Subject: Mobile disinfection robot with charging dock

Hello,

We look after clinics, schools and offices, and disinfect rooms at night when nobody is in them. We want an autonomous mobile robot that drives from room to room, spreads a dry mist of disinfectant, and returns to its own charging dock. We expect to need 500 sets a year, as a mid-priced product.

It must carry 16 L and put out 3 L/h as droplets under 10 µm, over a circle of 4 m. The liquid is an oxidiser. A leak or an overfill must not reach the electrics, and our staff must be able to clean the mist unit without draining the tank.

The buildings have smooth floors, 20 mm sills and ramps of up to 9 degrees. The robot travels at up to 0.8 m/s. With a full tank it must stop within 0.25 m on the level in an emergency, and must stay put on a ramp if the power fails. One person must still be able to push it for half an hour with its battery flat.

It must fit within 600 x 600 mm and stand no taller than 1,450 mm, everything included. Robot and dock together may weigh 65 kg empty. It runs on 24 V with a working consumption of 145 W, and must work for at least an hour and a half on a charge.

The dock stands against a wall and may reach 150 mm into the room. It takes 100 to 240 V through a standard IEC 60320 C14 inlet.

The maker is a small sheet-metal and plastics firm. Assembly is by hand with ordinary tools. Money for moulds is short, so each one has to earn its keep at 500 sets a year.

Regards,
Facilities purchasing

The designer's answer:

**What the ramp and the tank ask for**

I take 55 kg for the empty robot and 2 kg for the dock. With 16 L aboard the robot weighs 71 kg. On 9 degrees it pulls downhill with 71 x 9.81 x sin 9° = 109 N. At 0.8 m/s an emergency stop within 0.25 m needs at least 1.3 m/s², or 91 N. These two cases size drive and brakes.

**Where 16 L can go**

A tank in the base would keep the weight low. But only 256 mm is free between the axle ends and 172 mm between floor plate and base deck. Over a length of 440 mm, 16 L would stand 142 mm deep and push out the battery and boards. It would also need a pump.

So the tank stands on top and feeds a basin by gravity, and the battery and drive electronics fill the base. The scanner looks out of a 30 mm slot between skirt and upper shell. The price is a high load, so the front caster swivels stand 174 mm ahead of the middle, against 150 mm at the rear, to resist nosing over downhill.

**Wheels that keep their grip**

Two driven wheels and four casters can't all touch an uneven floor if all are rigid. The casters set the height, and each drive wheel slides 15 mm up and down on two posts. Four springs of 57 N, plus about 80 N of wheels and carriers, press the tyres down with about 310 N. Stiffer springs would grip better with a full tank, but would take load off the casters when it is empty.

In-line gearmotors on the inner faces of the wheel carriers, each about 100 mm long, would leave 60 mm between them, and the battery is 130 mm wide. I choose hub motors with 160 mm tyres. The ramp asks 109 x 0.08 / 2 = 4.4 N m a wheel before rolling resistance. The motor gives 5 N m rated and 13 peak, and turns at 95 rpm for 0.8 m/s.

If the casters hang free at a sill, each wheel carries 348 N at 44 mm from its posts. That is at most 7.7 N m a post, or 107 MPa at the 9 mm clip groove, which hardened shaft bears easily. The carriers are milled aluminium on sealed ball bushings.

**Brakes that hold without power**

A spring-applied 6 N m brake in each hub comes on when supply is lost. Together they give 2 x 6 / 0.08 = 150 N.

Pushing a dead robot then needs current. A selector switch feeds the brake coils from the battery or from a separate 1.5 Ah pack. At 0.8 A the pack alone lasts 1.9 h. Released, the robot rolls freely on a slope, and a release left on would drain the packs. So the selector springs back when let go, and the brakes close. It sits in the top plate, 52 mm from the rear edge, within reach of whoever pushes there, and shares the power button's lead and plug.

**Getting over a 20 mm sill**

Once the casters trail, an acetal skid between those of each pair meets the sill first. Its 19 degree flank lifts that end by 14 mm, so the casters climb only the last 6 mm.

The bumper travels 6 mm and can't absorb a full-speed run. Lidar, depth camera and three sonars have to slow the robot first.

**Making the mist**

Boiling off 3 L/h would take 3 x 2.26 MJ / 3,600 s = 1.9 kW. Ultrasound does it with a 110 W module of six discs under 30 to 36 mm of liquid. A 9 W blower sends air across the surface. The fog rises through a DN 50 pipe in the tank's chimney, up the tube and out of four spouts.

A float valve holds the level. A normally closed solenoid stands ahead of it, and its current returns through the high level switch. A stuck float, a broken lead or a power cut therefore shuts off the tank. If that fails too, a standpipe overflows through a hose into the outlet of a drip tray, whose down pipe ends under the floor plate. The tank stands in a rimmed pan that drains to the same tray.

Tank, basin and pan are polyolefin, the seals of the liquid's fittings are FKM, and the screws in the mist unit are stainless. The silicone hoses and the ABS head still have to be soaked in the buyer's liquid.

**What gets a mould at 500 a year**

- The upper shell is 424 mm high. Its mould would be the largest and dearest, so it is one 3 mm ABS sheet, laser-cut and wrapped hot.
- The skirt flares and has a flange and notches, so it earns a mould. Its screw slots are 5.5 mm long and point at the middle. With M4 screws they take up 1.5 mm of shrinkage either way between opposite screws.
- The hollow tank is rotationally moulded HDPE. That process may vary by 1%, or 2 mm a side, so the tank gets 3 mm of play, a slack feed hose and a sliding gasket round its neck.
- The basin, with its standpipe and bosses, is moulded in PP.
- Plates and brackets are laser-cut and folded, and posts are turned from bar. The floor plate is 8 mm steel, which puts weight low down and takes threads.

**The dock**

The charger lies flat behind the front wall, with a small board below it. Two sprung plungers press on 70 mm brass strips with about 4 N each, so the robot may arrive 25 mm off to either side. The board feeds the plungers through a fuse and a relay. On the robot, brass sleeves carry the current through the plastic holder, so that no plastic lies in the clamped joint.

**Power and leads**

Two motors at rated torque take 16 A, and the mist unit's 124 W takes about 6 A at 21 V. The main fuse is 25 A, but at peak torque the motors alone take 42 A, so the driver's limit has to be matched to it.

Motor leads hang in loops for the suspension. Leads to the upper body rise through two sealed sleeves at the rear of the slot. The mist board lies under a hood, and its leads leave through a foam comb.

Motors, casters, battery, lidar, computer, driver, atomiser, valves and charger are bought.

**Building and servicing it**

The floor plate comes first, with casters, posts and carriers, then the wheel driver, the power board and the contacts. The deck closes the base together with its skirt. Wheels, computer and battery go in from below and come out the same way. Upper deck, basin, pan, tank, shell and top plate follow. Hand tools suffice, except for pressing the clinch fasteners and welding plastic.

To clean the discs, staff part the feed coupling, which closes itself, pull the tube, undo six top screws and part the power button's plug. They lift the tank out full and pull the basin's lid by its riser.

**Check against the brief**

- Size: met. 545 x 511 x 1,276 mm over bumper, stop button and spouts, within 600 x 600 x 1,450.
- Mass: met by estimate, 57 kg with the dock, of 65.
- 16 L: met. The tank holds 20 L to the brim.
- 3 L/h: met by the module's rating. Droplet size and the 4 m circle: to be tested.
- 0.8 m/s: met. Climbing 9 degrees: met on dry floors. The rated torque leaves only 0.6 N m a wheel for rolling resistance, and the peak torque has to cover anything beyond that.
- Standing on the ramp: met on dry floors. The brakes hold 6 N m against 4.4, but the tyres need a friction of about 0.35. On damp floors this and the emergency stop stay open until friction is measured.
- Emergency stop: met on the level. 150 N on 71 kg gives 0.15 m, and 0.04 m more if the brakes take 50 ms to close. It needs a friction of about 0.5. Downhill on 9 degrees only 41 N is left, and from 0.8 m/s the stop takes at least 0.55 m. So ramps must be marked in the robot's map, and the navigation must hold it to 0.4 m/s there: the stop then takes 0.22 m, with the 50 ms included.
- 20 mm sill: to be tested. The robot needs way on, and at a creep I expect it to stick. At 0.8 m/s it carries 23 J and a 20 mm lift takes 14 J, so the navigation has to back it off half a metre and take the sill at 0.8 m/s, and the test must show that a full robot doesn't nose over.
- 145 W: missed. Atomiser, blower, solenoid and computer take 139 W, and the released brakes another 19 W, before sensors, drive power and converter losses. The atomiser alone takes 110 W, so I see no cheap cure and ask the buyer: is a draw of about 200 W acceptable?
- An hour and a half on a charge: met by estimate. 360 Wh lasts 1.8 h at 200 W, which allows about 40 W for drive, sensors and losses. That is about a third of a tank, so a full tank takes several charges. An hour and a half needs 300 Wh, so the pack must be replaced at 83% of its capacity.
- Pushing it with a flat battery: met for the brakes, 1.9 h. Up 9 degrees a full robot asks over 109 N, which one person has to try. Whoever pushes must keep the selector turned, and letting go sets the brakes.
- Leaks kept off the electrics: to be tested with water. The blower stands outside the drip tray and relies on its IP55 rating.
- Cleaning without draining: met, though a full tank is a heavy lift at about 18 kg. It takes two people, one at each grip, and a label on the tank's top says so. It is polyethylene like the tank and welded on with heat, since glue wouldn't hold there.
- Dock depth: met, 134 mm of 150. The C14 inlet and a 100 to 240 V charger are fitted.
- Driving from room to room and docking: to be tested, once the navigation is written.
- Cost: not costed. Bumper, collar and dock are drawn for moulds too, and quotes must show a middling price and that each mould earns its keep.

One weak spot remains in assembly: two-pole plugs of the same series fit each other's places, so their leads must be checked when plugged in. This stays open until they are keyed apart.

design.py (build123d, millimetres) builds the pieces and their assembly, and ends with product, the parts list, where each made piece names the folder of its shop programs. Its other words: bodies: what moves as one, the first standing still; joins: how the copies of a body hold; joints: a tree, each at 0 in the pose drawn; after: joints that move first; holds_by: the pair that keeps a setting, or hand, or load; loose: taken away before the rest moves; stops: copies that meet at the end of a range; followers: pushed along until they touch; rolls: how it runs on the floor; springs: their two ends; cables: drawn only; order: each copy with the way it comes from, and how far; show: about six seconds of the product at work; comes_out: pulls right out; along: threaded on before the wire is fixed; bends: pressed aside as the other moves; carries: the load of its use; yearly: how many are made in a year; spec: the ratings, loads, sizes and flows of such a product; drives: what moves each axis; tools: tool points with their payload. Part 1 of 4:

FILE: design.py
"""Autonomous dry-mist disinfection robot, standing at its charging dock. +x is its rear, -y its left side."""
from functools import cache
from math import atan2, cos, degrees, radians, sin, sqrt, tan

from build123d import *


# Body: a square with bowed sides
body_l, body_w, side_r, corner_r = 504, 490, 1000, 112
skirt_z, slot_z, shell_z, top_z = 33, 226, 256, 680
wall, draft = 3, 1
tube_x = 11
REAR, RIGHT, FRONT, LEFT = 0, 90, 180, 270
clear = {3: 3.4, 4: 4.5, 5: 5.5, 6: 6.6}  # ISO 273 clearance holes
sink = {4: 9.1, 6: 13.6}  # countersinks for ISO 10642 heads
pilot_d = 2.4  # for 2.9 mm tapping screws

# Chassis
floor_z, floor_t, floor_inset = 33, 8, 8
floor_top = floor_z + floor_t
deck_z, deck_t, deck_inset = 213, 4, 5
deck_top = deck_z + deck_t
upper_z, upper_t = 257, 4
upper_top = upper_z + upper_t
post_flats, post_chamfer, post_thread, post_stud = 14, 1.5, 15, 14  # hexagon bar, which a spanner holds
corner_post_x, corner_post_y = 142, 210

# Casters
caster_y, caster_trail = 135, 20
front_x, rear_x = -174, 150  # the swivels; the front pair stands well ahead, so that the robot doesn't nose over down a 9 degree ramp
caster_d, caster_w, caster_gap = 75, 20, 18
caster_h, caster_plate, caster_plate_t, caster_pitch, caster_well = 93, 60, 3, 45, 132
well_mouth = (95, 196)  # where a front caster's well opens to the plate's edge
clinch_hole_d = 8.7  # for M6 self-clinching nuts
beam_w, beam_t, beam_leg_y, beam_end_y, beam_notch_x, beam_notch_y = 84, 4, 63.5, 221, 18, 72
beam_top = caster_h + beam_t
beam_holes = [(x, y) for x in (-28, 0) for y in (-46, 46)]
board_holes = [(x, y) for x in (-30, 30) for y in (-84, 84)]
skid_l, skid_t, skid_z, skid_end_z, skid_r, skid_screw_x, skid_seat, skid_bore_d = 106, 15, 5, 23, 20, 44, 6, 8  # between the casters of each pair

# Drive wheels and suspension
wheel_d, wheel_w, wheel_y = 160, 45, 190
axle_z = wheel_d / 2
axle_d, axle_flats, rim_d = 16, 14, 124
guide_x, guide_y, guide_d, guide_flats, guide_flats_l = 42, 146, 12, 10, 10
spigot_d, spigot_play, lower_spigot_l, upper_spigot_l = 8, 0.04, 6, 3  # the guide posts' spigots, in reamed holes
guide_groove_d, guide_groove_w, guide_clip_t = 9, 1.15, 1.1  # DIN 6799 size 9
carrier_l, carrier_w, carrier_h, carrier_z = 112, 32, 59, 59
carrier_gap, axle_slot, axle_pinch, cap_l, cap_t = 52, 16.1, 0.3, 48, 10
cap_holes = [(x, y) for x in (-16, 16) for y in (-8, 8)]
bush_d, bush_l, bush_seat_d, carrier_hole_d = 21, 57, 21.02, 13  # LM12LUU ball bushing
wheel_slot_l, cap_notch_l, cap_notch_y = 166, 54, 124
bump, droop, bump_stop_d, bump_stop_bore, droop_ring_d, droop_ring_bore = 15, 15, 16, 11.7, 26, 12.5
spring_d, spring_wire, spring_coils, spring_l, spring_free = 22, 2, 11, 76, 112  # 57 N and 1.6 N/mm each: what is left on the casters holds the empty robot down against its brakes
spring_z, spring_washer_t, washer_t = carrier_z + carrier_h, 2.5, 1.6  # ISO 7089 M12 and M6

# Bumper
bumper_top, bumper_knee, bumper_reach, bumper_travel = 75, 61, 15, 6
bumper_play = 3.6  # its wings swing within this when a corner is struck
bumper_end_x, bumper_end_slope = -28, 62
bar_x, bar_z, bar_t, bar_h, bar_w, bar_upright_w = -238, 42, 2, 22, 264, 168
bumper_bosses = [(-268, -40), (-268, 40), (-260, -125), (-260, 125)]
pin_y, pin_z, pin_d, pin_thread, stem_d, stem_end = 42, 53, 8, 9, 5.9, 4
return_d, return_wire, return_coils, return_l, return_free = 11, 0.8, 7, 22, 30  # 4 N each
block_l, block_w, block_h, block_screw_y, block_pocket_d, guide_slot_l, guide_slot_w = 35, 110, 25, 26, 13, 6.8, 6
block_x, block_pocket = bar_x + bar_t + bumper_travel, return_l - bumper_travel
clip_groove_d, clip_groove_w = 5, 0.9  # DIN 6799 size 5
switch_x, switch_y, switch_z, switch_gap = -220, 68, 50, 0.5
switch_pitch, switch_l, switch_w, switch_h, switch_travel = 16, 18, 22, 14, 6

# Battery and electronics of the base
battery_l, battery_w, battery_h, battery_play = 180, 130, 76, 1
tray_t, tray_h, tray_w, tray_lip_w, tray_side_l, tray_screw_x, tray_screw_y = 2, 22, 216, 112, 100, 30, 100
tray_l = battery_l + 4 * tray_t
strap_x, strap_w, strap_t, strap_hole_y, strap_end_y = 40, 24, 1.5, 81, 89
pad_t, pad_gap = 3, 2  # foam, squeezed by a third
battery_top = floor_z + battery_h
board_t, board_r, spacer_h = 2, 3, 7
power_board_l, power_board_w = 84, 180
driver_h, computer_l, computer_w, computer_h = 30, 150, 120, 40
computer_ear_t, computer_holes = 2, [(x, y) for x in (-42, 42) for y in (-68, 68)]
lidar_x, lidar_z, lidar_w, lidar_base_h, lidar_top = -165, 198, 56, 28, 252
lidar_holes = [(x, y) for x in (-21, 21) for y in (-21, 21)]
hanger_t, hanger_leg_y = 2, 37
hanger_holes = [(x, y) for x in (-18, 18) for y in (-52, 52)]
camera_x, camera_h, camera_screw_y, camera_window_l, camera_window_h = -227, 25, 22, 76, 15
camera_z = deck_z - camera_h / 2
sleeve_x, sleeve_y, sleeve_d, sleeve_waist_d, sleeve_bore = 180, 40, 20, 24, 15
sleeve_seal_l, thick_lead, thin_lead = 10, -3, 3.5  # where the 6 mm and the 4 mm lead lie in a sleeve
reserve_x, reserve_l, reserve_w, reserve_h, reserve_ear_t, reserve_holes = 190, 32, 124, 54, 3, [(22, -50), (22, 50)]
saddle_z, motor_lead_y, sonar_lead_y = 194, 106, 118
saddles = [(x, s * y) for x, y in ((-80, motor_lead_y), (20, sonar_lead_y)) for s in (-1, 1)]

# Skirt, scanner slot and charging contacts
skirt_flange_w, skirt_rim, cover_t = 18, 1.5, 3
skirt_slot_l = 5.5  # the flange's screw slots point at the middle: they take up the moulding's shrinkage and keep it centred
cover_z = slot_z - cover_t
facet_depth, facet_corners = 1, [(93, 222), (60, 187)]  # round the camera window, on the front
cover_holes = [(x, y) for x in (-100, 60) for y in (-80, 80)]
sonar_d, side_sonar_x, side_sonar_z, front_sonar_z = 12, -140, 194, 150
slot_post_x, slot_post_y, slot_post_d = -172, 184, 20
support_x, support_y, support_l, support_w, support_pitch = 122, 193, 44, 20, 24
screen_t, screen_x, screen_r, screen_screw_z = 1.5, 208, 58, 239
contact_zs, contact_l, contact_h, contact_t, contact_pitch = (66, 94), 70, 12, 8, 44
contact_sleeve_d, contact_sleeve_bore, contact_flange_d, contact_flange_t, contact_play, terminal_t, terminal_washer_t = 8, 4.3, 10, 3.5, 0.2, 0.8, 1
holder_x, holder_t, holder_w, holder_h, holder_pocket, holder_screw_y, holder_thread = 228, 26, 90, 87, 3, 38, 12
beacon_z, beacon_y, receiver_d = 116, 16, 12  # two beams and two receivers, side by side
service_z, service_w, service_h, service_screw_y, service_screw_z = 170, 180, 64, 96, 26  # the way to fuses and plugs, at the rear
service_panel_w, service_panel_h, service_panel_t, insert_d = 204, 80, 2, 4

# Upper shell
vent_z, vent_columns, vent_pitch, vent_slot_l, vent_slot_w, vent_step = 381, 13, 12.6, 31, 3, 35
stop_z, stop_cup_d, stop_cup_depth, stop_cup_lip, panel_hole_d = 281, 38, 20, 0.8, 22.3  # IEC 60947-5-1 22 mm panel hole
stop_hole_d, stop_travel = stop_cup_d + 0.4, 4
stop_grip_d, stop_grip_out, stop_flutes = 20, 15, 8  # the head's grip stands out of the cup, for a palm to strike and for fingers to twist free
stop_plug_z, stop_plug_l = 645, 40
window_z, window_w, window_h, window_depth = 549, 35, 150, 10  # on the front
tick_y, tick_z, tick_pitch, tick_l, tick_w, tick_count = 24, 484.5, 8.7, 6, 0.8, 16  # one tick a litre, from 3 to 18
door_z, door_w, door_h, knob_z, knob_d, knob_h = 373, 66, 192, 366, 37, 16  # on the front
knob_spigot_d, knob_pilot_l, latch_screw_y = 18, 10, 4.5
latch_t, latch_w, latch_half, latch_tip_l, latch_tip_angle, latch_bend_r, latch_press = 0.8, 8, 31, 5, 20, 3.2, 0.4
frame_w, frame_z, frame_h, frame_t, frame_ledge = 90, 451, 370, 3.5, 5
filter_w, filter_h, filter_t = 176, 120, 5
seam_gap, lug_t = 0.2, 8
top_t, top_screw_inset, top_side_pitch, top_front_y = 4, 19, 180, 108
plate_top = top_z + top_t
button_x = -143
release_x, release_depth, release_turn = 200, 30, 90  # the brake release, at the top plate's rear edge, where a hand pushes
corner_cap_in, corner_cap_out, corner_cap_angle, corner_cap_h, corner_peg_angle = 38, 6, 46, 3, 15

# Mist unit
basin_x0, basin_x1, basin_w, basin_r, basin_z, basin_top = -130, 175, 210, 25, 304, 439
shelf_x, shelf_z, overflow_z, overflow_barb = 110, 385, 398, 12
basin_posts = [(x, y) for x in (-105, 150) for y in (-117, 117)]
gasket_t, gasket_gap, gasket_w, gasket_rib, basin_stop_d = 6, 4, 7, 1.5, 12  # closed-cell foam; the basin's four stops leave it squeezed by a third
seal_t, seal_gap = 1.5, 1.2  # flat rubber seals, squeezed by a fifth
seat_t, rim_t, rim_h = 8, 4, 36
lid_d, lid_play, lid_lead_in, lid_flange_d, lid_flange_t, lid_shoulder = 176, 0.3, 1, 186, 1.5, 2.5
lid_seal_bore, lid_seal_cord, lid_groove_d, lid_groove_w, lid_groove_z = 170, 3, 171, 3.8, 3.6
riser_d, riser_wall, riser_socket_d, riser_socket_l, riser_bead_d, riser_top, riser_lap = 50, 1.8, 50.6, 40, 62, 627, 27  # EN 1451 push-fit pipe, DN 50
seat_z = basin_top + gasket_gap
tank_x, tank_l, tank_w, tank_r, tank_top, tank_wall, tank_edge_r = -15, 396, 344, 90, 640, 4, 15  # 20 L, filled to 16
tank_z = seat_z + seat_t + pad_gap
tank_play = 3  # a side; as moulded the tank varies by 1%, which is 2 a side
grip_l, grip_depth, grip_h, grip_r = 110, 25, 80, 6
label_at, label_l, label_w, label_t = (115, 0), 70, 130, 0.3  # on the tank's top
chimney_d = 80
filler_at, filler_d, filler_bore, filler_depth, filler_cap_d, filler_hole_d = (-95, 97), 72, 64, 20, 78, 94
tank_outlet_at, tank_hole_d, weld_boss_d, weld_boss_t, seat_drain_d, port_thread_d = (-178, -12), 22, 34, 4, 50, 16
feed_y, feed_z, valve_reach, valve_shank_l = -64, 418, 36, 16
feed_hose_d, feed_hose_bore, feed_barb_l, feed_bore, feed_bend_z = 12, 8, 20, 6, 365
solenoid_seat_x, solenoid_barb_x, solenoid_coil_x, solenoid_end_x, solenoid_w, armature_d, armature_l, solenoid_travel = -28, -34, -46, -76, 28, 10, 30, 2
socket_mouth_z, socket_floor_z, coupling_d, coupling_grip_l = -32, -14, 12, 12
lead_z, lead_hole_d, lead_plug_d, lead_plug_l, lead_plug_z, lead_clip_d = 418, 20, 16, 50, 470, 5
drain_at, overflow_at, low_switch_at, high_switch_at = (-100, 10), (-8, -87), (-95, 66), (-60, 72)
low_rise, high_rise = 45, 70  # the switches trip 21 and 46 over the discs; the float valve holds 30 to 36
hose_d, hose_bore, barb_d, barb_ridge_d, hose_x, hose_bend = 14, 10, 10.4, 11.6, -206, 42
pinch_z, pinch_gap = 392, 3.2
atomiser_l, atomiser_w, atomiser_h, atomiser_ear_y, atomiser_ear_t, atomiser_boss_h = 100, 140, 30, 78, 1.5, 8
baffle_x, baffle_t, baffle_z = 102, 4, 404
blower_x, blower_y, blower_z, blower_t, blower_r, nose_w, nose_z = 125, -17, 321, 33, 46, 58, 375
blower_ears = [(-38, 38), (38, -38)]
duct_wall, duct_top, bracket_t = 2, 425, 2
bracket_holes = [(150, blower_y - 30), (150, blower_y + 30)]
drip_x, drip_l, drip_w, drip_h, drip_t = -54, 332, 214, 12, 2
pipe_d, pipe_wall, pipe_hole_d, pipe_z = 20, 2, 22, 29  # the overflow's way to the floor, in the scanner's blind sector
outlet_d, outlet_t, outlet_l, outlet_bore = 25, 1.5, 14, 12
converter_at, converter_l, converter_w, converter_h, converter_pitch, converter_ear_t = (200, 105), 60, 74, 30, 88, 2
mist_board_at, mist_board_l, mist_board_w = (20, 170), 120, 64
mist_board_holes = [(x, y) for x in (-55, 55) for y in (-27, 27)]
hood_at, hood_l, hood_w, hood_h, hood_r, hood_wall, hood_pitch = (20, 166), 136, 88, 57, 5, 2, 150
comb_l, comb_t, comb_lap, comb_z = 124, 8, 5, 305
comb_leads = {"valve": (-32, 4), "low": (-20, 4), "speaker": (-6, 4), "high": (8, 4), "blower": (22, 4), "atomiser": (46, 4.5), "signal": (57, 4), "supply": (68, 7)}  # x, and the hole
speaker_at, speaker_pitch = (10, -170), 66

# Tube and head
collar_d, collar_h, tube_d, head_z = 143, 28, 85, 1177
head_d, head_top_d, bowl_h, head_cap_h = 126, 117, 18, 10
collar_screw_r, collar_ribs, tube_wall, head_wall, head_top_t = 58, 6, 3, 2.5, 3
tank_gasket_d, tank_gasket_bore, tank_gasket_t = 116, 68, 10  # closed-cell foam, stretched over the filler's neck
tube_z, tube_bore, tube_hole_d, funnel_h = 647, tube_d - 2 * tube_wall, tube_d + 9, 15
socket_depth = plate_top - tube_z
ring_grooves, ring_groove_w = [(8, 82), (52, 83)], 2.7  # height and root, for O-rings 82 x 2 and 83 x 2 in the tapered socket
spout_l, spout_rise, spout_root_r, spout_wall, spout_mouth_slope, spout_seat = 153, 26, 34, 1.5, 21, 1
spout_root, spout_tip = (8, 24.5), (6, 22)  # half thickness and half width
spout_rim_w, spout_rim_h = 1.5, 2

# Dock
dock_x, dock_z, dock_w, dock_h, dock_depth, dock_foot = 388, 2, 342, 309, 107, 134
dock_corner_r, dock_crown_r, dock_edge_r, dock_wall, dock_draft, dock_fall, dock_knee, dock_toe = 74, 1000, 8, 2.5, 0.6, 5, 25, 13
dock_top_screws, dock_screws = [(-95, 294), (95, 294)], [(-161, 126), (161, 126), (-105, 234), (105, 234), (30, 87)]
well_l, top_well_l, well_d, boss_d = 78, 22, 6.2, 6.4
hatch_w, hatch_h, hatch_z, finger_w, finger_h, finger_depth = 150, 62, 137, 67, 16, 10
hatch_ledge, pocket_depth = 6, 14  # a closed pocket behind the hatch
hook_y, hook_w, hook_barb, hook_ramp, hook_slot_w = 60, 10, 0.6, 1, 3
dock_ribs, dock_rib_h = (-155, 0, 155), 9  # behind the back's lower edge
inlet_x, inlet_z, inlet_cut_l, inlet_cut_h = -34, 85, 47, 27  # IEC 60320 C14 inlet with switch
hex_z, hex_r, hex_slots, hex_slot_w = 31, 28, 6, 2
charger_z, charger_holes = 210, [(y, z) for y in (-86, 86) for z in (-35, 35)]
dock_board_l, dock_board_w, dock_board_z, dock_boss_h, led_y = 100, 44, 128, 20, 10
dock_board_holes = [(x, y) for x in (-45, 45) for y in (-17, 17)]
plunger_d, plunger_head_l, plunger_travel, barrel_d, barrel_nose, barrel_l = 12, 10, 5, 18, 16, 35
plunger_pressed = 2  # of its travel, by the docked robot
solder_cup_d, solder_cup_l, beacon_window_d = 2.5, 6, 16
dock_feet = [(x, y) for x in (-8, -112) for y in (-145, 145)]

# Plugs on the three boards, in each board's own plane
power_plugs = {"battery": (-30, 66), "driver": (-30, -40), "mist": (5, -20), "charge": (34, 44), "stop": (35, -18), "driver stop": (35, -30), "button": (35, -43),
               "computer": (35, -3), "signal": (35, 30), "receiver left": (35, 9), "receiver right": (35, 19), "sonar left": (-12, -83), "sonar right": (4, -83), "sonar front": (19, -83),
               "bumper left": (-35, -68), "bumper right": (35, -68), "brake left": (-26, -74), "brake right": (-16.5, -74), "driver brake": (-7, -74), "reserve": (25, 4)}
mist_plugs = {"supply": (48, -8), "signal": (48, 12), "atomiser": (26, -22), "blower": (2, -26), "high": (-12, -26), "low": (-40, -26), "speaker": (-26, -26), "valve": (-52, -14)}
dock_plugs = {"charger": (-32, 4), "contacts": (32, 4)}


# ---------------------------------------------------------------- features that many pieces share

def slab(x0, x1, y0, y1, z0, z1, mode=Mode.ADD):
    with Locations((x0, y0, z0)):
        Box(x1 - x0, y1 - y0, z1 - z0, align=Align.MIN, mode=mode)


def posts(points, d, z0, z1, mode=Mode.ADD, plane=Plane.XY):
    with Locations(plane), Locations(*[(x, y, (z0 + z1) / 2) for x, y in points]):
        Cylinder(d / 2, abs(z1 - z0), mode=mode)


def holes(points, d, z0, z1, plane=Plane.XY):
    posts(points, d, z0, z1, Mode.SUBTRACT, plane)


def pilots(points, mouth, bottom, plane=Plane.XY):
    """Cored holes for 2.9 mm tapping screws, with half a degree of draft."""
    ends = sorted([(mouth, pilot_d), (bottom, pilot_d - 2 * abs(bottom - mouth) * tan(radians(0.55)))])
    cones(points, ends[0][1], ends[1][1], ends[0][0], ends[1][0], Mode.SUBTRACT, plane)


def cones(points, d0, d1, z0, z1, mode=Mode.ADD, plane=Plane.XY):
    with Locations(plane), Locations(*[(x, y, (z0 + z1) / 2) for x, y in points]):
        Cone(d0 / 2, d1 / 2, z1 - z0, mode=mode)


def profile(points, plane=Plane.XZ):
    with BuildSketch(plane) as sketch:
        with BuildLine():
            Polyline(*points, close=True)
        make_face()
    return sketch.sketch


def solid_of(outline):
    """The half section between an outline of (radius, z) and the axis."""
    return profile([(0, outline[0][1]), *outline, (0, outline[-1][1])])


def rounded(l, w, r, z=0, at=(0, 0), plane=Plane.XY):
    with BuildSketch(plane.offset(z)) as sketch:
        with Locations(at):
            RectangleRounded(l, w, r)
    return sketch.sketch


def stadium(l, w, plane, at=(0, 0), turn=90):
    with BuildSketch(plane) as sketch:
        with Locations(at):
            SlotOverall(l, w, rotation=turn)
    return sketch.sketch


def bent(points, t, r, plane):
    """Section of a bent sheet about its middle line, with inside radius r."""
    with BuildSketch(plane) as sketch:
        with BuildLine():
            FilletPolyline(*points, radius=r + t / 2)
        trace(line_width=t)
    return sketch.sketch


def ring(d, bore, h):
    with BuildPart() as part:
        with BuildSketch():
            Circle(d / 2)
            Circle(bore / 2, mode=Mode.SUBTRACT)
        extrude(amount=h)
    return part.part


def pairs(x, y):
    return [(a * x, b * y) for a in (-1, 1) for b in (-1, 1)]


def about(at, points):
    return [(at[0] + x, at[1] + y) for x, y in points]


def circle_of(r, count, start=0):
    return [(r * cos(radians(start + k * 360 / count)), r * sin(radians(start + k * 360 / count))) for k in range(count)]


def corner_centre():
    """Middle of the corner arc that is tangent to the rear and the right side."""
    a, b = Vector(body_l / 2 - side_r, 0), Vector(0, body_w / 2 - side_r)
    across = (b - a).normalized()
    return (a + b) / 2 + Vector(-across.Y, across.X) * sqrt((side_r - corner_r) ** 2 - (b - a).length ** 2 / 4)


def plan(grow=0, z=0, shift=0):
    """The body's outline, grown outward and shifted along x."""
    c, r = corner_centre(), corner_r + grow
    end = c + (c - Vector(body_l / 2 - side_r, 0)).normalized() * r
    side = c + (c - Vector(0, body_w / 2 - side_r)).normalized() * r
    tip = c + Vector(1, 1).normalized() * r
    with BuildSketch(Plane(origin=(shift, 0, z))) as sketch:
        with BuildLine():
            for s in (-1, 1):
                ThreePointArc((s * end.X, -end.Y), (s * (body_l / 2 + grow), 0), (s * end.X, end.Y))
                ThreePointArc((-side.X, s * side.Y), (0, s * (body_w / 2 + grow)), (side.X, s * side.Y))
            for sx, sy in pairs(1, 1):
                ThreePointArc(*[(sx * p.X, sy * p.Y) for p in (end, tip, side)])
        make_face()
    return sketch.sketch


def on_side(side, along=0, inset=0, z=0):
    """A place on one of the four bowed sides: x points outward, and along runs anticlockwise."""
    half = (body_l if side in (REAR, FRONT) else body_w) / 2
    return Rot(0, 0, side) * Pos(half - side_r, 0, 0) * Rot(0, 0, degrees(along / side_r)) * Pos(side_r - inset, 0, z)


def facing(place):
    """The plane that faces along a place's x, with its y upright."""
    return Plane(place * Plane.YZ.location)


def spot(place):
    return place.position.X, place.position.Y


def bowed(width, height, inset0, inset1):
    """A piece of a bowed side, between two depths under the outer face."""
    with BuildPart() as part:
        with BuildSketch(Plane.XY.offset(-height / 2)):
            with Locations((-side_r, 0)):
                Circle(side_r - inset0)
                Circle(side_r - inset1, mode=Mode.SUBTRACT)
            Rectangle(width, width, mode=Mode.INTERSECT)
        extrude(amount=height)
    return part.part


def skirt_flare(z):
    return (slot_z - z) * tan(radians(draft))


O = [(0, 0)]
corner_posts = pairs(corner_post_x, corner_post_y)
swivels = [(x, y) for x in (front_x, rear_x) for y in (-caster_y, caster_y)]
guide_posts = pairs(guide_x, guide_y)
slot_posts = [(slot_post_x, -slot_post_y), (slot_post_x, slot_post_y)]
support_holes = [(support_x + x, y) for x, y in pairs(support_pitch / 2, support_y)]
sleeves = [(sleeve_x, -sleeve_y), (sleeve_x, sleeve_y)]
beam_screws = [(middle + s * x, y) for s, middle in ((-1, front_x), (1, rear_x)) for x, y in beam_holes]
block_screws = [(block_x + (block_pocket + block_l) / 2, y) for y in (-block_screw_y, block_screw_y)]
switch_screws = [(switch_x, s * switch_y + y) for s in (-1, 1) for y in (-switch_pitch / 2, switch_pitch / 2)]
tray_screws, tray_studs = pairs(tray_screw_x, tray_screw_y), pairs(strap_x, strap_hole_y)
holder_screws = [(holder_x + 8, y) for y in (-holder_screw_y, holder_screw_y)]
camera_screws = [(camera_x, -camera_screw_y), (camera_x, camera_screw_y)]
skid_screws = [(x + s * skid_screw_x, 0) for x in (front_x, rear_x) for s in (-1, 1)]
reserve_screws = about((reserve_x, 0), reserve_holes)
hood_holes = [(-hood_pitch / 2, 0), (hood_pitch / 2, 0)]
skirt_screws = [spot(on_side(side, along, 12)) for side in (REAR, RIGHT, FRONT, LEFT) for along in (-95, 95)]
top_places = [on_side(side, s * (tube_x + x), top_screw_inset) for side, s in ((LEFT, 1), (RIGHT, -1)) for x in (-top_side_pitch / 2, top_side_pitch / 2)]
top_places += [on_side(FRONT, y, top_screw_inset) for y in (-top_front_y, top_front_y)]
top_posts = [spot(place) for place in top_places]
corner_places = [Pos(x, y) * Rot(0, 0, degrees(atan2(sy, sx))) for (x, y), (sx, sy) in zip(pairs(corner_centre().X, corner_centre().Y), pairs(1, 1))]
corner_peg_r = corner_r - (corner_cap_in + corner_cap_out) / 2
corner_pegs = [(corner_peg_r * cos(radians(a)), corner_peg_r * sin(radians(a))) for a in (-corner_peg_angle, corner_peg_angle)]
collar_screws = circle_of(collar_screw_r, collar_ribs)
speaker_screws = about(speaker_at, [(-speaker_pitch / 2, 0), (speaker_pitch / 2, 0)])
atomiser_screws = [(tube_x, -atomiser_ear_y), (tube_x, atomiser_ear_y)]
converter_screws = about(converter_at, [(0, -converter_pitch / 2), (0, converter_pitch / 2)])
beacons = [(-beacon_y, beacon_z), (beacon_y, beacon_z)]
service_place = on_side(REAR, inset=-skirt_flare(service_z) - 0.05, z=service_z) * Rot(0, -draft, 0)
service_holes = [Pos(-side_r, 0, 0) * Rot(0, 0, degrees(y / side_r)) * Pos(side_r, 0, z) for y, z in pairs(service_screw_y, service_screw_z)]
service_planes = [facing(service_place * place) for place in service_holes]
sonar_planes = [facing(on_side(side, along, -skirt_flare(z), z)) for side, along, z in
                ((LEFT, side_sonar_x, side_sonar_z), (RIGHT, -side_sonar_x, side_sonar_z), (FRONT, 0, front_sonar_z))]
vent_slots = [((k - vent_columns + 1) * vent_pitch / 2, vent_z + row * vent_step) for k in range(2 * vent_columns - 1) for row in ((-0.5, 0.5) if k % 2 else (-1, 0, 1))]
ticks = [(tick_l * (2 if (k + 3) % 5 == 0 else 1), tick_z + k * tick_pitch) for k in range(tick_count)]


# ---------------------------------------------------------------- chassis

def make_floor_plate():
    """Battery and computer drop out through its middle, and each drive wheel through its slot once the axle cap is off."""
    with BuildPart() as part:
        extrude(plan(-floor_inset), floor_t)
        for s in (-1, 1):
            extrude(rounded(wheel_slot_l, 120, 8, at=(0, s * (wheel_y - wheel_w / 2 + 55))), floor_t, mode=Mode.SUBTRACT)
            extrude(rounded(cap_notch_l, 2 * (wheel_y - cap_notch_y), 3, at=(0, s * wheel_y)), floor_t, mode=Mode.SUBTRACT)
            slab(-body_l / 2, front_x, *sorted(s * y for y in well_mouth), 0, floor_t, Mode.SUBTRACT)
        extrude(rounded(tray_l + 2 * battery_play, battery_w + 2 * battery_play, 9), floor_t, mode=Mode.SUBTRACT)
        extrude(rounded(2 * (strap_x + battery_play) + strap_w, 2 * (strap_end_y + battery_play), 2), floor_t, mode=Mode.SUBTRACT)
        holes(swivels, caster_well, 0, floor_t)
        holes([overflow_at], pipe_hole_d, 0, floor_t)
        holes(guide_posts, spigot_d, 0, floor_t)
        holes(corner_posts, clear[6], 0, floor_t)
        holes(holder_screws, clear[4], 0, floor_t)
        holes(beam_screws, 6, 0, floor_t)
        holes(block_screws + tray_screws + skid_screws + reserve_screws, 4, 0, floor_t)
        holes(switch_screws, 3, 0, floor_t)
    return part.part


beam_rise = caster_h - floor_top
beam_line = [(-beam_end_y, beam_rise + beam_t / 2), (-beam_leg_y, beam_rise + beam_t / 2), (-beam_leg_y, beam_t / 2),
             (beam_leg_y, beam_t / 2), (beam_leg_y, beam_rise + beam_t / 2), (beam_end_y, beam_rise + beam_t / 2)]
caster_holes = pairs(caster_pitch / 2, caster_pitch / 2)
clinch_holes = about((0, -caster_y), caster_holes) + about((0, caster_y), caster_holes)


def make_caster_beam():
    """Lies on the floor plate in the middle, and carries a caster under each wing. One piece serves both ends; its notch clears the bumper's block."""
    top, shoulder = beam_rise + beam_t, caster_y + caster_plate / 2 + 8
    with BuildPart() as part:
        extrude(bent(beam_line, beam_t, beam_t, Plane.YZ), beam_w / 2, both=True)
        slab(beam_notch_x, beam_w / 2, -beam_notch_y, beam_notch_y, 0, top, Mode.SUBTRACT)
        for s in (-1, 1):
            corner = [(beam_w / 2, s * shoulder), (beam_w / 2, s * beam_end_y), (2, s * beam_end_y)]
            extrude(profile(corner, Plane.XY), top, dir=(0, 0, 1), mode=Mode.SUBTRACT)
        holes(clinch_holes, clinch_hole_d, 0, top)
        holes(beam_holes + [(corner_post_x - abs(x), s * corner_post_y) for x in (front_x, rear_x) for s in (-1, 1)], clear[6], 0, top)
        holes(board_holes, 3, 0, top)
    return part.part


skid_holes = [(-skid_screw_x, skid_t / 2), (skid_screw_x, skid_t / 2)]


def make_sill_skid():
    """A sill's edge slides down its 19 degree flank and lifts that end of the robot, so that the casters climb only the last 6 mm. Its top is y = 0."""
    half, end = skid_l / 2, skid_end_z - floor_z
    with BuildPart() as part:
        with BuildSketch() as outline:
            Polygon((-half, 0), (-half, end), (0, skid_z - floor_z), (half, end), (half, 0), align=None)
            fillet(outline.vertices().sort_by(Axis.Y)[0], skid_r)
        extrude(amount=skid_t)
        holes(skid_holes, clear[4], 0, skid_seat, Plane.XZ)
        holes(skid_holes, skid_bore_d, skid_seat, floor_z, Plane.XZ)
    return part.part


post_r = post_flats / 2 + post_chamfer - 0.2
stud_outline = [(2.4, -post_stud), (3, 0.6 - post_stud), (3, 0)]


def post(length, upper=6, stud=False):
    """A hexagon post, tapped at its top, and tapped or with an M6 stud at its foot."""
    with BuildPart() as part:
        with BuildSketch():
            RegularPolygon(post_flats / 2, 6, major_radius=False)
        extrude(amount=length)
        revolve(solid_of([(post_r - post_chamfer, 0), (post_r, post_chamfer), (post_r, length - post_chamfer), (post_r - post_chamfer, length)]), mode=Mode.INTERSECT)
        holes(O, upper, length - post_thread, length)
        if stud:
            revolve(solid_of(stud_outline))
        else:
            holes(O, 6, 0, post_thread)
    return part.part


def make_corner_post():
    """Its stud clamps the beam's wing to the spacer."""
    return post(deck_z - beam_top, stud=True)


def make_beam_spacer():
    return post(beam_rise)


def make_base_deck():
    with BuildPart() as part:
        extrude(plan(-deck_inset), deck_t)
        extrude(rounded(lidar_w + 6, lidar_w + 6, 6, at=(lidar_x, 0)), deck_t, mode=Mode.SUBTRACT)
        holes(corner_posts + slot_posts + support_holes, clear[6], 0, deck_t)
        holes(guide_posts, spigot_d, 0, deck_t)
        holes([overflow_at], pipe_hole_d, 0, deck_t)
        holes(camera_screws, clear[4], 0, deck_t)
        holes(sleeves, sleeve_d + 0.5, 0, deck_t)
        holes(cover_holes, 4.2, 0, deck_t)
        holes(skirt_screws + computer_holes + about((lidar_x, 0), hanger_holes), 4, 0, deck_t)
    return part.part


def make_slot_post():
    height = upper_z - deck_top
    with BuildPart() as part:
        posts(O, slot_post_d, 0, height)
        chamfer(part.edges().filter_by(GeomType.CIRCLE), 0.5)
        holes(O, 6, 0, post_thread)
        holes(O, 6, height - post_thread, height)
    return part.part


def make_rear_support():
    height, ends = upper_z - deck_top, [(-support_pitch / 2, 0), (support_pitch / 2, 0)]
    with BuildPart() as part:
        slab(-support_l / 2, support_l / 2, -support_w / 2, support_w / 2, 0, height)
        holes(ends, 6, 0, post_thread)
        holes(ends, 6, height - post_thread, height)
        holes([(0, screen_screw_z - deck_top)], 4, -support_w / 2, support_w / 2, Plane.XZ)
    return part.part


screen_y = support_y + support_w / 2 + screen_t / 2
screen_line = [(support_x - support_l / 2, -screen_y), (screen_x, -screen_y), (screen_x, screen_y), (support_x - support_l / 2, screen_y)]


def make_slot_screen():
    """Closes the rear of the scanner slot and hides the leads."""
    with BuildPart() as part:
        extrude(bent(screen_line, screen_t, screen_r, Plane.XY), upper_z - slot_z - 1, dir=(0, 0, 1))
        holes([(support_x, screen_screw_z - slot_z - 0.5)], clear[4], -body_w / 2, body_w / 2, Plane.XZ)
    return part.part


def make_upper_deck():
    with BuildPart() as part:
        extrude(plan(-wall - 0.6), upper_t)
        holes(slot_posts + support_holes + top_posts + basin_posts, clear[6], 0, upper_t)
        holes(sleeves, sleeve_d + 0.5, 0, upper_t)
        holes(about(speaker_at, O + circle_of(9, 6) + circle_of(18, 12)), 5, 0, upper_t)
        holes([overflow_at], pipe_hole_d, 0, upper_t)
        holes(bracket_holes + converter_screws + about(hood_at, hood_holes), 4, 0, upper_t)
        holes(about(mist_board_at, mist_board_holes) + speaker_screws, 3, 0, upper_t)
    return part.part


def make_top_post():
    return post(top_z - lug_t - upper_top, upper=4)


def make_basin_post():
    return post(basin_top - wall - upper_top)


sleeve_waist_l = upper_z - deck_top - 0.1
sleeve_l = deck_t + 1 + sleeve_waist_l + upper_t + 3
sleeve_ends = [[(sleeve_d / 2 - 0.5, z), (sleeve_d / 2, z + way * 0.5), (sleeve_d / 2, shoulder), (sleeve_waist_d / 2, shoulder)]
               for z, way, shoulder in ((0, 1, deck_t + 1), (sleeve_l, -1, deck_t + 1 + sleeve_waist_l))]


def make_cable_sleeve():
    """Lines the holes of both decks, which trap its waist between them."""
    with BuildPart() as part:
        revolve(solid_of(sleeve_ends[0] + sleeve_ends[1][::-1]))
        holes(O, sleeve_bore, 0, sleeve_l)
    return part.part


def make_sleeve_seal():
    """Shuts the top of a sleeve round its two leads. The slits by which they go in are left out"""
    with BuildPart() as part:
        cones(O, sleeve_bore + 1, sleeve_bore + 1.6, -sleeve_seal_l, 0)
        holes([(thick_lead, 0)], 6, -sleeve_seal_l, 0)
        holes([(thin_lead, 0)], 4, -sleeve_seal_l, 0)
    return part.part


def make_cable_saddle():
    drop = deck_z - saddle_z
    with BuildPart() as part:
        slab(-8, 8, -8, 8, -2, 0)
        slab(-2, 2, -1.5, 1.5, -drop, -2)
        posts([(0, -drop)], 11, -2, 2, plane=Plane.YZ)
        holes([(0, -drop)], 8, -2, 2, Plane.YZ)
    return part.part


# ---------------------------------------------------------------- suspension

guide_l, guide_groove_z = deck_z - floor_top, spring_z + spring_l + spring_washer_t + guide_clip_t - floor_top
spigot_r = (spigot_d - spigot_play) / 2
guide_ends = [[(spigot_r - 0.4, z + way * length), (spigot_r, z + way * (length - 0.4)), (spigot_r, z), (guide_d / 2 - 0.3, z), (guide_d / 2, z - way * 0.3)]
              for z, way, length in ((0, -1, lower_spigot_l), (guide_l, 1, upper_spigot_l))]


def make_guide_post():
    """The carrier runs on it. Its spigots locate it in floor plate and deck, a spanner holds its flats, and an E-clip holds the spring."""
    with BuildPart() as part:
        revolve(solid_of(guide_ends[0] + guide_ends[1][::-1]))
        with Locations((0, 0, guide_groove_z - guide_groove_w)):
            add(ring(guide_d + 1, guide_groove_d, guide_groove_w), mode=Mode.SUBTRACT)
        for s in (-1, 1):
            slab(*sorted((s * guide_flats / 2, s * guide_d)), -guide_d, guide_d, guide_l - guide_flats_l, guide_l, Mode.SUBTRACT)
        holes(O, 6, -lower_spigot_l, post_thread - lower_spigot_l)
        holes(O, 6, guide_l + upper_spigot_l - post_thread, guide_l + upper_spigot_l)
    return part.part


axle_bed = axle_z + axle_flats / 2 - carrier_z
saddle = axle_bed - axle_flats + axle_pinch
carrier_bores = [(-guide_x, 0), (guide_x, 0)]


def make_wheel_carrier():
    """It rides on the axle's upper flat; bushes, axle and cap all go in from below."""
    with BuildPart() as part:
        slab(-carrier_l / 2, carrier_l / 2, -carrier_w / 2, carrier_w / 2, 0, carrier_h)
        slab(-carrier_gap / 2, carrier_gap / 2, -carrier_w / 2, carrier_w / 2, 0, saddle, Mode.SUBTRACT)
        slab(-axle_slot / 2, axle_slot / 2, -carrier_w / 2, carrier_w / 2, 0, axle_bed, Mode.SUBTRACT)
        holes(carrier_bores, carrier_hole_d, 0, carrier_h)
        holes(carrier_bores, bush_seat_d, 0, bush_l)
        cones(carrier_bores, bush_seat_d + 1, bush_seat_d, 0, 0.5, Mode.SUBTRACT)
        holes(cap_holes, 6, saddle, saddle + post_thread)
    return part.part


def make_axle_cap():
    """Stands clear of the carrier, so that its screws squeeze the axle's flats."""
    with BuildPart() as part:
        slab(-cap_l / 2, cap_l / 2, -carrier_w / 2, carrier_w / 2, 0, cap_t)
        holes(cap_holes, clear[6], 0, cap_t)
    return part.part


def make_guide_bush():
    """Its rows of balls and its seals are left out"""
    return ring(bush_d, guide_d + 0.05, bush_l)


def make_wheel_spring():
    return ring(spring_d, spring_d - 2 * spring_wire, spring_l)


def make_bump_stop():
    return ring(bump_stop_d, bump_stop_bore, spring_l - bump)


def make_droop_ring():
    return ring(droop_ring_d, droop_ring_bore, carrier_z - droop - floor_top)


# Hub servo motor, about its axle; +z points outward
hub_half, hub_bearing_z, axle_end = wheel_w / 2, 11.5, wheel_y - guide_y + carrier_w / 2 + 2


def make_hub_stator():
    seat = wheel_y - guide_y - carrier_w / 2
    with BuildPart() as part:
        revolve(profile([(0, -axle_end), (axle_d / 2, -axle_end), (axle_d / 2, -seat), (11, -seat), (11, -hub_bearing_z - 7), (8.5, -hub_bearing_z - 7),
                         (8.5, 3 - hub_bearing_z), (11, 3 - hub_bearing_z), (11, -2), (34, -2), (34, -13), (51, -13), (51, 13), (34, 13), (34, 2), (11, 2),
                         (11, hub_bearing_z - 3), (8.5, hub_bearing_z - 3), (8.5, hub_bearing_z + 7), (0, hub_bearing_z + 7)]))
        for s in (-1, 1):
            slab(-axle_d, axle_d, s * (axle_flats / 2 + 1) - 1, s * (axle_flats / 2 + 1) + 1, -axle_end, -seat, Mode.SUBTRACT)
        holes(O, 9, -axle_end, -4)
        with BuildSketch():
            with PolarLocations(45, 27):
                Rectangle(14, 2.5)
        extrude(amount=13, both=True, mode=Mode.SUBTRACT)
        with Locations((0, 0, -15), (0, 0, 13)):
            add(ring(98, 76, 2))  # end turns of the winding
    return part.part


def make_hub_rotor():
    inner, outer = hub_bearing_z - 3, hub_bearing_z + 7
    with BuildPart() as part:
        revolve(profile([(0, hub_half), (24, hub_half), (30, hub_half - 2), (rim_d / 2, hub_half - 2), (rim_d / 2, 2 - hub_half), (30, 2 - hub_half),
                         (24, -hub_half), (11.5, -hub_half), (11.5, -outer - 0.5), (15, -outer - 0.5), (15, -outer), (17.5, -outer), (17.5, -inner), (22, -inner), (22, -16), (51.6, -16),
                         (51.6, 16), (22, 16), (22, inner), (17.5, inner), (17.5, outer), (15, outer), (15, outer + 1), (0, outer + 1)]))
    return part.part


def make_hub_bearing():
    return ring(35, 17.1, 10)


def make_hub_brake():
    """On the stator's web. Its springs press its pad on the rotor's wall unless its coil is fed; drawn released."""
    return ring(67, 46, 13.7)


def make_hub_encoder():
    return ring(56, 22, 2)


def make_tyre():
    with BuildPart() as part:
        with BuildSketch(Plane.XZ) as section:
            with Locations(((wheel_d + rim_d) / 4, 0)):
                Rectangle((wheel_d - rim_d) / 2, wheel_w)
            fillet(section.vertices().group_by(Axis.X)[-1], 9)
            with Locations((wheel_d / 2, -6), (wheel_d / 2, 6)):
                Rectangle(3, 2, mode=Mode.SUBTRACT)
        revolve()
    return part.part


# Twin-wheel caster, about its swivel
def make_caster_plate():
    with BuildPart() as part:
        extrude(rounded(caster_plate, caster_plate, 6, caster_h), -caster_plate_t)
        revolve(profile([(0, caster_h), (19, caster_h), (19, caster_h - 7), (6, caster_h - 7), (6, caster_h - 12), (10, caster_h - 12), (10, caster_h - 14), (0, caster_h - 14)]))
        holes(caster_holes, clear[6], caster_h - caster_plate_t, caster_h)
    return part.part


def make_caster_fork():
    top, web = caster_h - 7, caster_gap / 2 - 0.3
    with BuildPart() as part:
        with BuildSketch(Plane.XZ):
            with Locations((caster_trail, caster_d / 2)):
                Circle(caster_d / 2 - 6)
            Polygon((-18, top - 9), (-7, caster_d / 2), (caster_trail, caster_d / 2), (caster_trail + 12, caster_d - 12), (18, top - 9), align=None)
        extrude(amount=web, both=True)
        posts(O, 42, top - 9, top)
        holes(O, 12.1, top - 5, top)
        holes(O, 20.4, top - 7.2, top - 4.95)
        holes([(caster_trail, caster_d / 2)], 10.1, -web, web, Plane.XZ)
    return part.part


def make_caster_wheel():
    with BuildPart() as part:
        for s in (-1, 1):
            posts(O, caster_d, s * caster_gap / 2, s * (caster_gap / 2 + caster_w))
        fillet(part.edges().filter_by(GeomType.CIRCLE), 4)
        for s in (-1, 1):
            holes(O, caster_d - 20, s * (caster_gap / 2 + caster_w - 1.5), s * (caster_gap / 2 + caster_w))
        posts(O, 10, -caster_gap / 2, caster_gap / 2)
    return part.part


# ---------------------------------------------------------------- skirt and bumper

def skirt_room():
    """The room inside the skirt, under its flange."""
    with BuildPart() as part:
        loft([plan(skirt_flare(z) - wall, z) for z in (skirt_z, deck_top)], ruled=True)
    return part.part

def skirt_notches():
    """Open downward, for the bumper's bar and the contact holder."""
    with BuildPart() as part:
        for x, half, top in ((-body_l / 2, bar_w / 2 + 3, bar_z + bar_t + 3), (body_l / 2, holder_w / 2 + 0.5, floor_top + holder_h + 0.5)):
            lean = (top - skirt_z) * tan(radians(0.6))
            outline = [(-half - lean, skirt_z), (half + lean, skirt_z), (half, top), (-half, top)]
            extrude(profile(outline, Plane.YZ.offset(x)), 10, both=True)
    return part.part


def skirt_facet():
    """The shallow recess round the camera window, and all that lies before it."""
    outline = facet_corners + [(-y, z) for y, z in facet_corners[::-1]]
    with BuildPart() as part:
        extrude(profile(outline, Plane.YZ), body_l, dir=(-1, 0, 0))
        loft([plan(skirt_flare(z) - facet_depth, z) for z in (skirt_z, slot_z)], ruled=True, mode=Mode.SUBTRACT)
    return part.part


def service_opening():
    return rounded(service_w, service_h, 6, at=(0, service_z), plane=Plane.YZ)


def skirt_moulding():
    with BuildPart() as part:
        loft([plan(skirt_flare(z), z) for z in (skirt_z, slot_z)], ruled=True)
        add(skirt_room(), mode=Mode.SUBTRACT)
        add(skirt_notches(), mode=Mode.SUBTRACT)
        add(skirt_facet(), mode=Mode.SUBTRACT)
        extrude(plan(-skirt_flange_w, deck_top), wall, mode=Mode.SUBTRACT)
        extrude(plan(-wall, deck_top + wall), cover_z - deck_top - wall, mode=Mode.SUBTRACT)
        extrude(plan(-skirt_rim, cover_z), cover_t, mode=Mode.SUBTRACT)
        for x, y in skirt_screws:
            extrude(stadium(skirt_slot_l, clear[4], Plane.XY.offset(deck_top), (x, y), degrees(atan2(y, x))), wall, mode=Mode.SUBTRACT)
        holes(corner_posts, 16, deck_top, deck_top + wall)
        extrude(service_opening(), body_l, mode=Mode.SUBTRACT)
        extrude(stadium(camera_window_l, camera_window_h, facing(on_side(FRONT, z=camera_z)), turn=0), 8, both=True, mode=Mode.SUBTRACT)
    return part.part


def make_skirt():
    with BuildPart() as part:
        add(skirt_moulding())
        for plane in sonar_planes:
            holes(O, sonar_d, -8, 2, plane)
        for plane in service_planes:
            holes(O, insert_d, -8, 2, plane)
    return part.part


def make_service_panel():
    with BuildPart() as part:
        add(bowed(service_panel_w + 10, service_panel_h + 10, -service_panel_t, 0))
        extrude(rounded(service_panel_w, service_panel_h, 8, plane=Plane.YZ), 10, both=True, mode=Mode.INTERSECT)
        for place in service_holes:
            holes(O, clear[3], -1, service_panel_t + 1, facing(place))
    return part.part


def make_release_switch():
    """Held over, it drops the drives' relay and feeds both brake coils from the battery or the reserve pack, so that the robot can be pushed. Let go, it springs back and the brakes close."""
    with BuildPart() as part:
        revolve(solid_of([(10, -release_depth), (10, -12), (11, -12), (11, 0), (14, 0), (14, 2), (7.05, 2), (7.05, -2), (8.1, -2), (8.1, -4)]))
    return part.part


def make_release_knob():
    with BuildPart() as part:
        revolve(solid_of([(8, -4), (8, -2), (7, -2), (7, 2), (12, 2), (12, 4)]))
        extrude(stadium(23, 6, Plane.XY.offset(4)), 9)
    return part.part


def make_camera_window():
    with BuildPart() as part:
        extrude(stadium(camera_window_l - 0.1, camera_window_h - 0.1, Plane.XY, turn=0), 2)
    return part.part


def make_slot_cover():
    with BuildPart() as part:
        extrude(plan(-skirt_rim - 0.4), cover_t)
        extrude(rounded(lidar_w + 2, lidar_w + 2, 6, at=(lidar_x, 0)), cover_t, mode=Mode.SUBTRACT)
        for s in (-1, 1):
            extrude(rounded(support_l + 2, support_w + 2, 1, at=(support_x, s * support_y)), cover_t, mode=Mode.SUBTRACT)
        holes(slot_posts, slot_post_d + 1, 0, cover_t)
        holes(sleeves, sleeve_waist_d + 1, 0, cover_t)
        holes([overflow_at], pipe_hole_d, 0, cover_t)
        holes(cover_holes, clear[3], 0, cover_t)
    return part.part


bumper_gap, bumper_wall = skirt_flare(skirt_z) + bumper_play, 3.4
bumper_lip_x = bumper_play - bumper_travel - 1


def bumper_body():
    rows = ((bumper_gap + bumper_wall, skirt_z, -bumper_reach), (bumper_gap + bumper_wall - 0.5, bumper_knee, -bumper_reach), (bumper_gap + 0.8, bumper_top, bumper_lip_x))
    with BuildPart() as part:
        loft([plan(*row) for row in rows], ruled=True)
    return part.part


def bumper_room():
    rows = ((bumper_gap, skirt_z, -bumper_reach), (bumper_gap - 0.5, bumper_knee - 1, -bumper_reach),
            (bumper_gap - 0.65, bumper_top - 3, bumper_lip_x), (bumper_gap - 0.7, bumper_top, bumper_lip_x))
    with BuildPart() as part:
        loft([plan(*row) for row in rows], ruled=True)
    return part.part


def make_bumper():
    seat, run = bar_z + bar_t, (bumper_top + 1 - skirt_z) / tan(radians(bumper_end_slope))
    with BuildPart() as part:
        add(bumper_body())
        add(bumper_room(), mode=Mode.SUBTRACT)
        cones(bumper_bosses, boss_d, boss_d + 0.6, seat, bumper_top)
        for x, y in bumper_bosses:
            extrude(profile([(y - 0.8, seat), (y + 0.8, seat), (y + 1.1, bumper_top), (y - 1.1, bumper_top)], Plane.YZ.offset(x)), 12, dir=(-1, 0, 0))
        add(bumper_body(), mode=Mode.INTERSECT)
        pilots(bumper_bosses, seat, bumper_knee + 4)
        with BuildSketch(Plane.XZ) as side:
            Polygon((-body_l, skirt_z), (bumper_end_x, skirt_z), (bumper_end_x - run, bumper_top + 1), (-body_l, bumper_top + 1), align=None)
            fillet(side.vertices().group_by(Axis.Y)[-1].sort_by(Axis.X)[-1], 28)
        extrude(amount=body_w, both=True, mode=Mode.INTERSECT)
    return part.part


bar_lip, bar_wing_x, bar_wing_y = 37, -12, 100
bar_line = [(-bar_lip, bar_t / 2), (bar_t / 2, bar_t / 2), (bar_t / 2, bar_h)]
bar_holes = [(x - bar_x, y) for x, y in bumper_bosses]


def make_bumper_bar():
    """Its lip follows the bumper's wall, which bears on it in a hard knock; its ends are cut back for the casters."""
    with BuildPart() as part:
        extrude(bent(bar_line, bar_t, bar_t, Plane.XZ), bar_w / 2, both=True)
        extrude(plan(bumper_gap - 0.5, 0, -bumper_reach - bar_x), bar_h, mode=Mode.INTERSECT)
        for s in (-1, 1):
            corner = [(bar_t, bar_upright_w / 2), (-2 * bar_t, bar_upright_w / 2), (bar_wing_x, bar_wing_y), (bar_wing_x, bar_w / 2), (bar_t, bar_w / 2)]
            extrude(profile([(x, s * y) for x, y in corner], Plane.XY), bar_h, dir=(0, 0, 1), mode=Mode.SUBTRACT)
        holes(bar_holes, clear[3], 0, bar_t)
        holes([(-pin_y, pin_z - bar_z), (pin_y, pin_z - bar_z)], clear[4], 0, bar_t, Plane.YZ)
    return part.part


def stem(shoulder, groove):
    """Outline of a guided stem from its shoulder on, with the groove for the E-clip that stops it."""
    r, root, end = stem_d / 2, clip_groove_d / 2, groove + stem_end
    return [(pin_d / 2, shoulder), (r, shoulder), (r, groove), (root, groove), (root, groove + clip_groove_w), (r, groove + clip_groove_w), (r, end - 0.5), (r - 0.5, end), (0, end)]


pin_shoulder, pin_groove = block_pocket - 1, bumper_travel + block_l


def make_bumper_pin():
    with BuildPart() as part:
        revolve(profile([(0, 0), (pin_d / 2, 0), *stem(pin_shoulder, pin_groove)]))
        holes(O, 4, 0, pin_thread)
    return part.part


def make_return_spring():
    return ring(return_d, return_d - 2 * return_wire, return_l)


block_bores = [(-pin_y, pin_z - floor_top), (pin_y, pin_z - floor_top)]


def make_bumper_block():
    """The bar stops on its face. Its guides are level slots, so that a knock on a corner rocks the bar onto the nearer switch."""
    with BuildPart() as part:
        slab(0, block_l, -block_w / 2, block_w / 2, 0, block_h)
        for centre in block_bores:
            extrude(stadium(guide_slot_l, guide_slot_w, Plane.YZ, centre, 0), block_l, mode=Mode.SUBTRACT)
        holes(block_bores, block_pocket_d, 0, block_pocket, Plane.YZ)
        holes([(x - block_x, y) for x, y in block_screws], clear[4], 0, block_h)
    return part.part


switch_axis = switch_z - floor_top
switch_tip = bar_x + bar_t + switch_gap - switch_x


def make_bumper_switch():
    with BuildPart() as part:
        extrude(rounded(switch_l, switch_w, 2), switch_h)
        holes([(0, -switch_pitch / 2), (0, switch_pitch / 2)], 3.1, 0, switch_h)
        holes([(0, switch_axis)], 4.1, -switch_l / 2, 1 - switch_l / 2, Plane.YZ)
        holes([(0, switch_axis)], 6.1, 1 - switch_l / 2, 8 - switch_l / 2, Plane.YZ)
    return part.part


def make_switch_plunger():
    with BuildPart() as part:
        posts([(0, switch_axis)], 4, switch_tip, 1 - switch_l / 2, plane=Plane.YZ)
        posts([(0, switch_axis)], 6, 1 - switch_l / 2, 8 - switch_travel - switch_l / 2, plane=Plane.YZ)
    return part.part


# ---------------------------------------------------------------- battery, electronics and sensors of the base

strap_y, strap_rise = battery_w / 2 + 0.5 + strap_t / 2, battery_h + pad_gap + strap_t / 2
strap_line = [(-strap_end_y, strap_t / 2), (-strap_y, strap_t / 2), (-strap_y, strap_rise), (strap_y, strap_rise), (strap_y, strap_t / 2), (strap_end_y, strap_t / 2)]
tray_x = (tray_l - tray_t) / 2
tray_line = [(-tray_x, tray_h), (-tray_x, tray_t / 2), (tray_x, tray_t / 2), (tray_x, tray_h)]


def make_battery_tray():
    """Screwed under the floor plate; the battery stands between its lips, strapped to its four studs."""
    with BuildPart() as part:
        extrude(bent(tray_line, tray_t, tray_t, Plane.XZ), tray_w / 2, both=True)
        for sx, sy in pairs(1, 1):
            corner = [(tray_l, tray_lip_w), (battery_l, tray_lip_w), (tray_side_l, tray_w), (tray_l, tray_w)]
            extrude(profile([(sx * x / 2, sy * y / 2) for x, y in corner], Plane.XY), tray_h, dir=(0, 0, 1), mode=Mode.SUBTRACT)
        holes([overflow_at], pipe_hole_d, 0, tray_t)
        holes(tray_screws, clear[4], 0, tray_t)
        holes(tray_studs, 4, 0, tray_t)
    return part.part


def make_battery_strap():
    with BuildPart() as part:
        extrude(bent(strap_line, strap_t, strap_t, Plane.YZ), strap_w / 2, both=True)
        holes([(0, -strap_hole_y), (0, strap_hole_y)], clear[4], 0, strap_t)
    return part.part


pad_outline = strap_w, battery_w - 10, 2


def make_battery_pad():
    with BuildPart() as part:
        extrude(rounded(*pad_outline), pad_t)
    return part.part


battery_plug = (0, 40)


def make_battery():
    with BuildPart() as part:
        extrude(rounded(battery_l, battery_w, 8), battery_h)
        extrude(rounded(16, 9, 2, battery_h, battery_plug), 8)
    return part.part


def make_reserve_pack():
    with BuildPart() as part:
        extrude(rounded(reserve_l, reserve_w, 4), reserve_h)
        for x, y in reserve_holes:
            extrude(stadium(24, 12, Plane.XY, (x - 6, y), 0), reserve_ear_t)
        holes(reserve_holes, clear[4], 0, reserve_ear_t)
    return part.part


driver_plugs = {"left": (10, -55), "right": (10, 55), "supply": (24, -20), "bus": (24, 15), "stop": (24, 40), "brake": (24, -52)}


def make_wheel_driver():
    with BuildPart() as part:
        extrude(rounded(beam_w, 182, 4), 3)
        extrude(rounded(beam_w - 4, 150, 3, 3), driver_h - 3)
        with BuildSketch(Plane.XY.offset(driver_h)):
            with Locations((-22, 0)), GridLocations(6, 0, 5, 1):
                Rectangle(3, 140)
        extrude(amount=-5, mode=Mode.SUBTRACT)
        for at in driver_plugs.values():
            extrude(rounded(12, 22, 1, driver_h, at), 8)
        holes(board_holes, clear[3], 0, 3)
    return part.part


computer_plugs = {"lidar": (-1, -15), "camera": (-1, -45), "bus": (-1, 15), "supply": (1, -12)}


def make_computer():
    with BuildPart() as part:
        extrude(rounded(computer_l, computer_w, 6), -computer_h)
        with BuildSketch(Plane.XY.offset(-computer_h)):
            with GridLocations(0, 10, 1, 10):
                Rectangle(computer_l, 5)
        extrude(amount=7, mode=Mode.SUBTRACT)
        for s, y in computer_plugs.values():
            slab(s * computer_l / 2 - 8, s * computer_l / 2 + 8, y - 8, y + 8, -29, -21)
        extrude(rounded(computer_holes[-1][0] * 2 + 16, computer_holes[-1][1] * 2 + 16, 4), -computer_ear_t)
        holes(computer_holes, clear[4], -computer_ear_t, 0)
    return part.part


def make_power_board():
    with BuildPart() as part:
        extrude(rounded(power_board_l, power_board_w, board_r), board_t)
        holes(board_holes, 3.2, 0, board_t)
    return part.part


def make_board_spacer():
    return ring(6, 3.2, spacer_h)


hanger_rise = deck_z - lidar_z + hanger_t / 2
hanger_line = [(-60, hanger_rise), (-hanger_leg_y, hanger_rise), (-hanger_leg_y, hanger_t / 2), (hanger_leg_y, hanger_t / 2), (hanger_leg_y, hanger_rise), (60, hanger_rise)]


def make_lidar_hanger():
    with BuildPart() as part:
        extrude(bent(hanger_line, hanger_t, hanger_t, Plane.YZ), lidar_w / 2, both=True)
        holes(lidar_holes, clear[3], 0, hanger_t)
        holes(hanger_holes, clear[4], 0, hanger_rise + hanger_t)
    return part.part


def make_lidar_base():
    with BuildPart() as part:
        extrude(rounded(lidar_w, lidar_w, 6), lidar_base_h)
        revolve(profile([(0, lidar_base_h), (14, lidar_base_h), (14, lidar_base_h + 1), (6, lidar_base_h + 1), (6, lidar_base_h + 8), (9, lidar_base_h + 8), (9, lidar_base_h + 10), (0, lidar_base_h + 10)]))
        slab(lidar_w / 2, lidar_w / 2 + 5, -6, 6, 3, 9)
        holes(lidar_holes, 3, 0, 8)
    return part.part


def make_lidar_head():
    height = lidar_top - lidar_z - lidar_base_h - 1
    with BuildPart() as part:
        cones(O, 54, 48, 0, height)
        fillet(part.edges().sort_by(Axis.Z)[-1], 3)
        holes(O, 12.1, 0, 7)
        holes(O, 18.4, 6.95, 9.2)
        holes([(-7, 13), (7, 13)], 10, -30, -22, Plane.YZ)
    return part.part


def make_depth_camera():
    with BuildPart() as part:
        extrude(rounded(90, camera_h, 5, -12.5, plane=Plane.YZ), 25)
        holes([(-25, 0), (0, 0), (25, 0)], 9, -12.5, -11.5, Plane.YZ)
        holes([(0, y) for x, y in camera_screws], 4, camera_h / 2 - 8, camera_h / 2)
    return part.part


def make_sonar():
    """Its face lies a little under the skirt's."""
    with BuildPart() as part:
        revolve(profile([(0, -2), (sonar_d / 2 - 0.05, -2), (sonar_d / 2 - 0.05, -3.3), (8, -3.3), (8, -12), (0, -12)]))
    return part.part


terminal_screws, contact_screws = [[(s * contact_pitch / 2, z - floor_top) for z in contact_zs] for s in (-1, 1)]


def make_contact_holder():
    with BuildPart() as part:
        slab(0, holder_t, -holder_w / 2, holder_w / 2, 0, holder_h)
        for z in contact_zs:
            extrude(stadium(contact_l + 0.2, contact_h + 0.2, Plane.YZ.offset(holder_t), (0, z - floor_top), 0), -holder_pocket, mode=Mode.SUBTRACT)
        holes(contact_screws, clear[4], 0, holder_t, Plane.YZ)
        holes(terminal_screws, contact_sleeve_d + contact_play, 0, holder_t, Plane.YZ)
        holes(about((0, -floor_top), beacons), receiver_d, 0, holder_t, Plane.YZ)
        holes([(x - holder_x, y) for x, y in holder_screws], 4, 0, holder_thread)
    return part.part


def make_contact_strip():
    with BuildPart() as part:
        extrude(stadium(contact_l, contact_h, Plane.XY, turn=0), contact_t)
        holes([(-contact_pitch / 2, 0), (contact_pitch / 2, 0)], 4, 0, contact_t)
    return part.part


contact_shank_l = holder_t - holder_pocket + contact_play
contact_sleeve_l = contact_shank_l + contact_flange_t
contact_sleeve_outline = [(contact_sleeve_d / 2 - 0.3, 0), (contact_sleeve_d / 2, 0.3), (contact_sleeve_d / 2, contact_shank_l), (contact_flange_d / 2, contact_shank_l), (contact_flange_d / 2, contact_sleeve_l)]


def make_contact_sleeve():
    """Carries the charging current from strip to terminal. Its flange stands clear of the holder, so the screw clamps metal only."""
    with BuildPart() as part:
        revolve(solid_of(contact_sleeve_outline))
        holes(O, contact_sleeve_bore, 0, contact_sleeve_l)
    return part.part
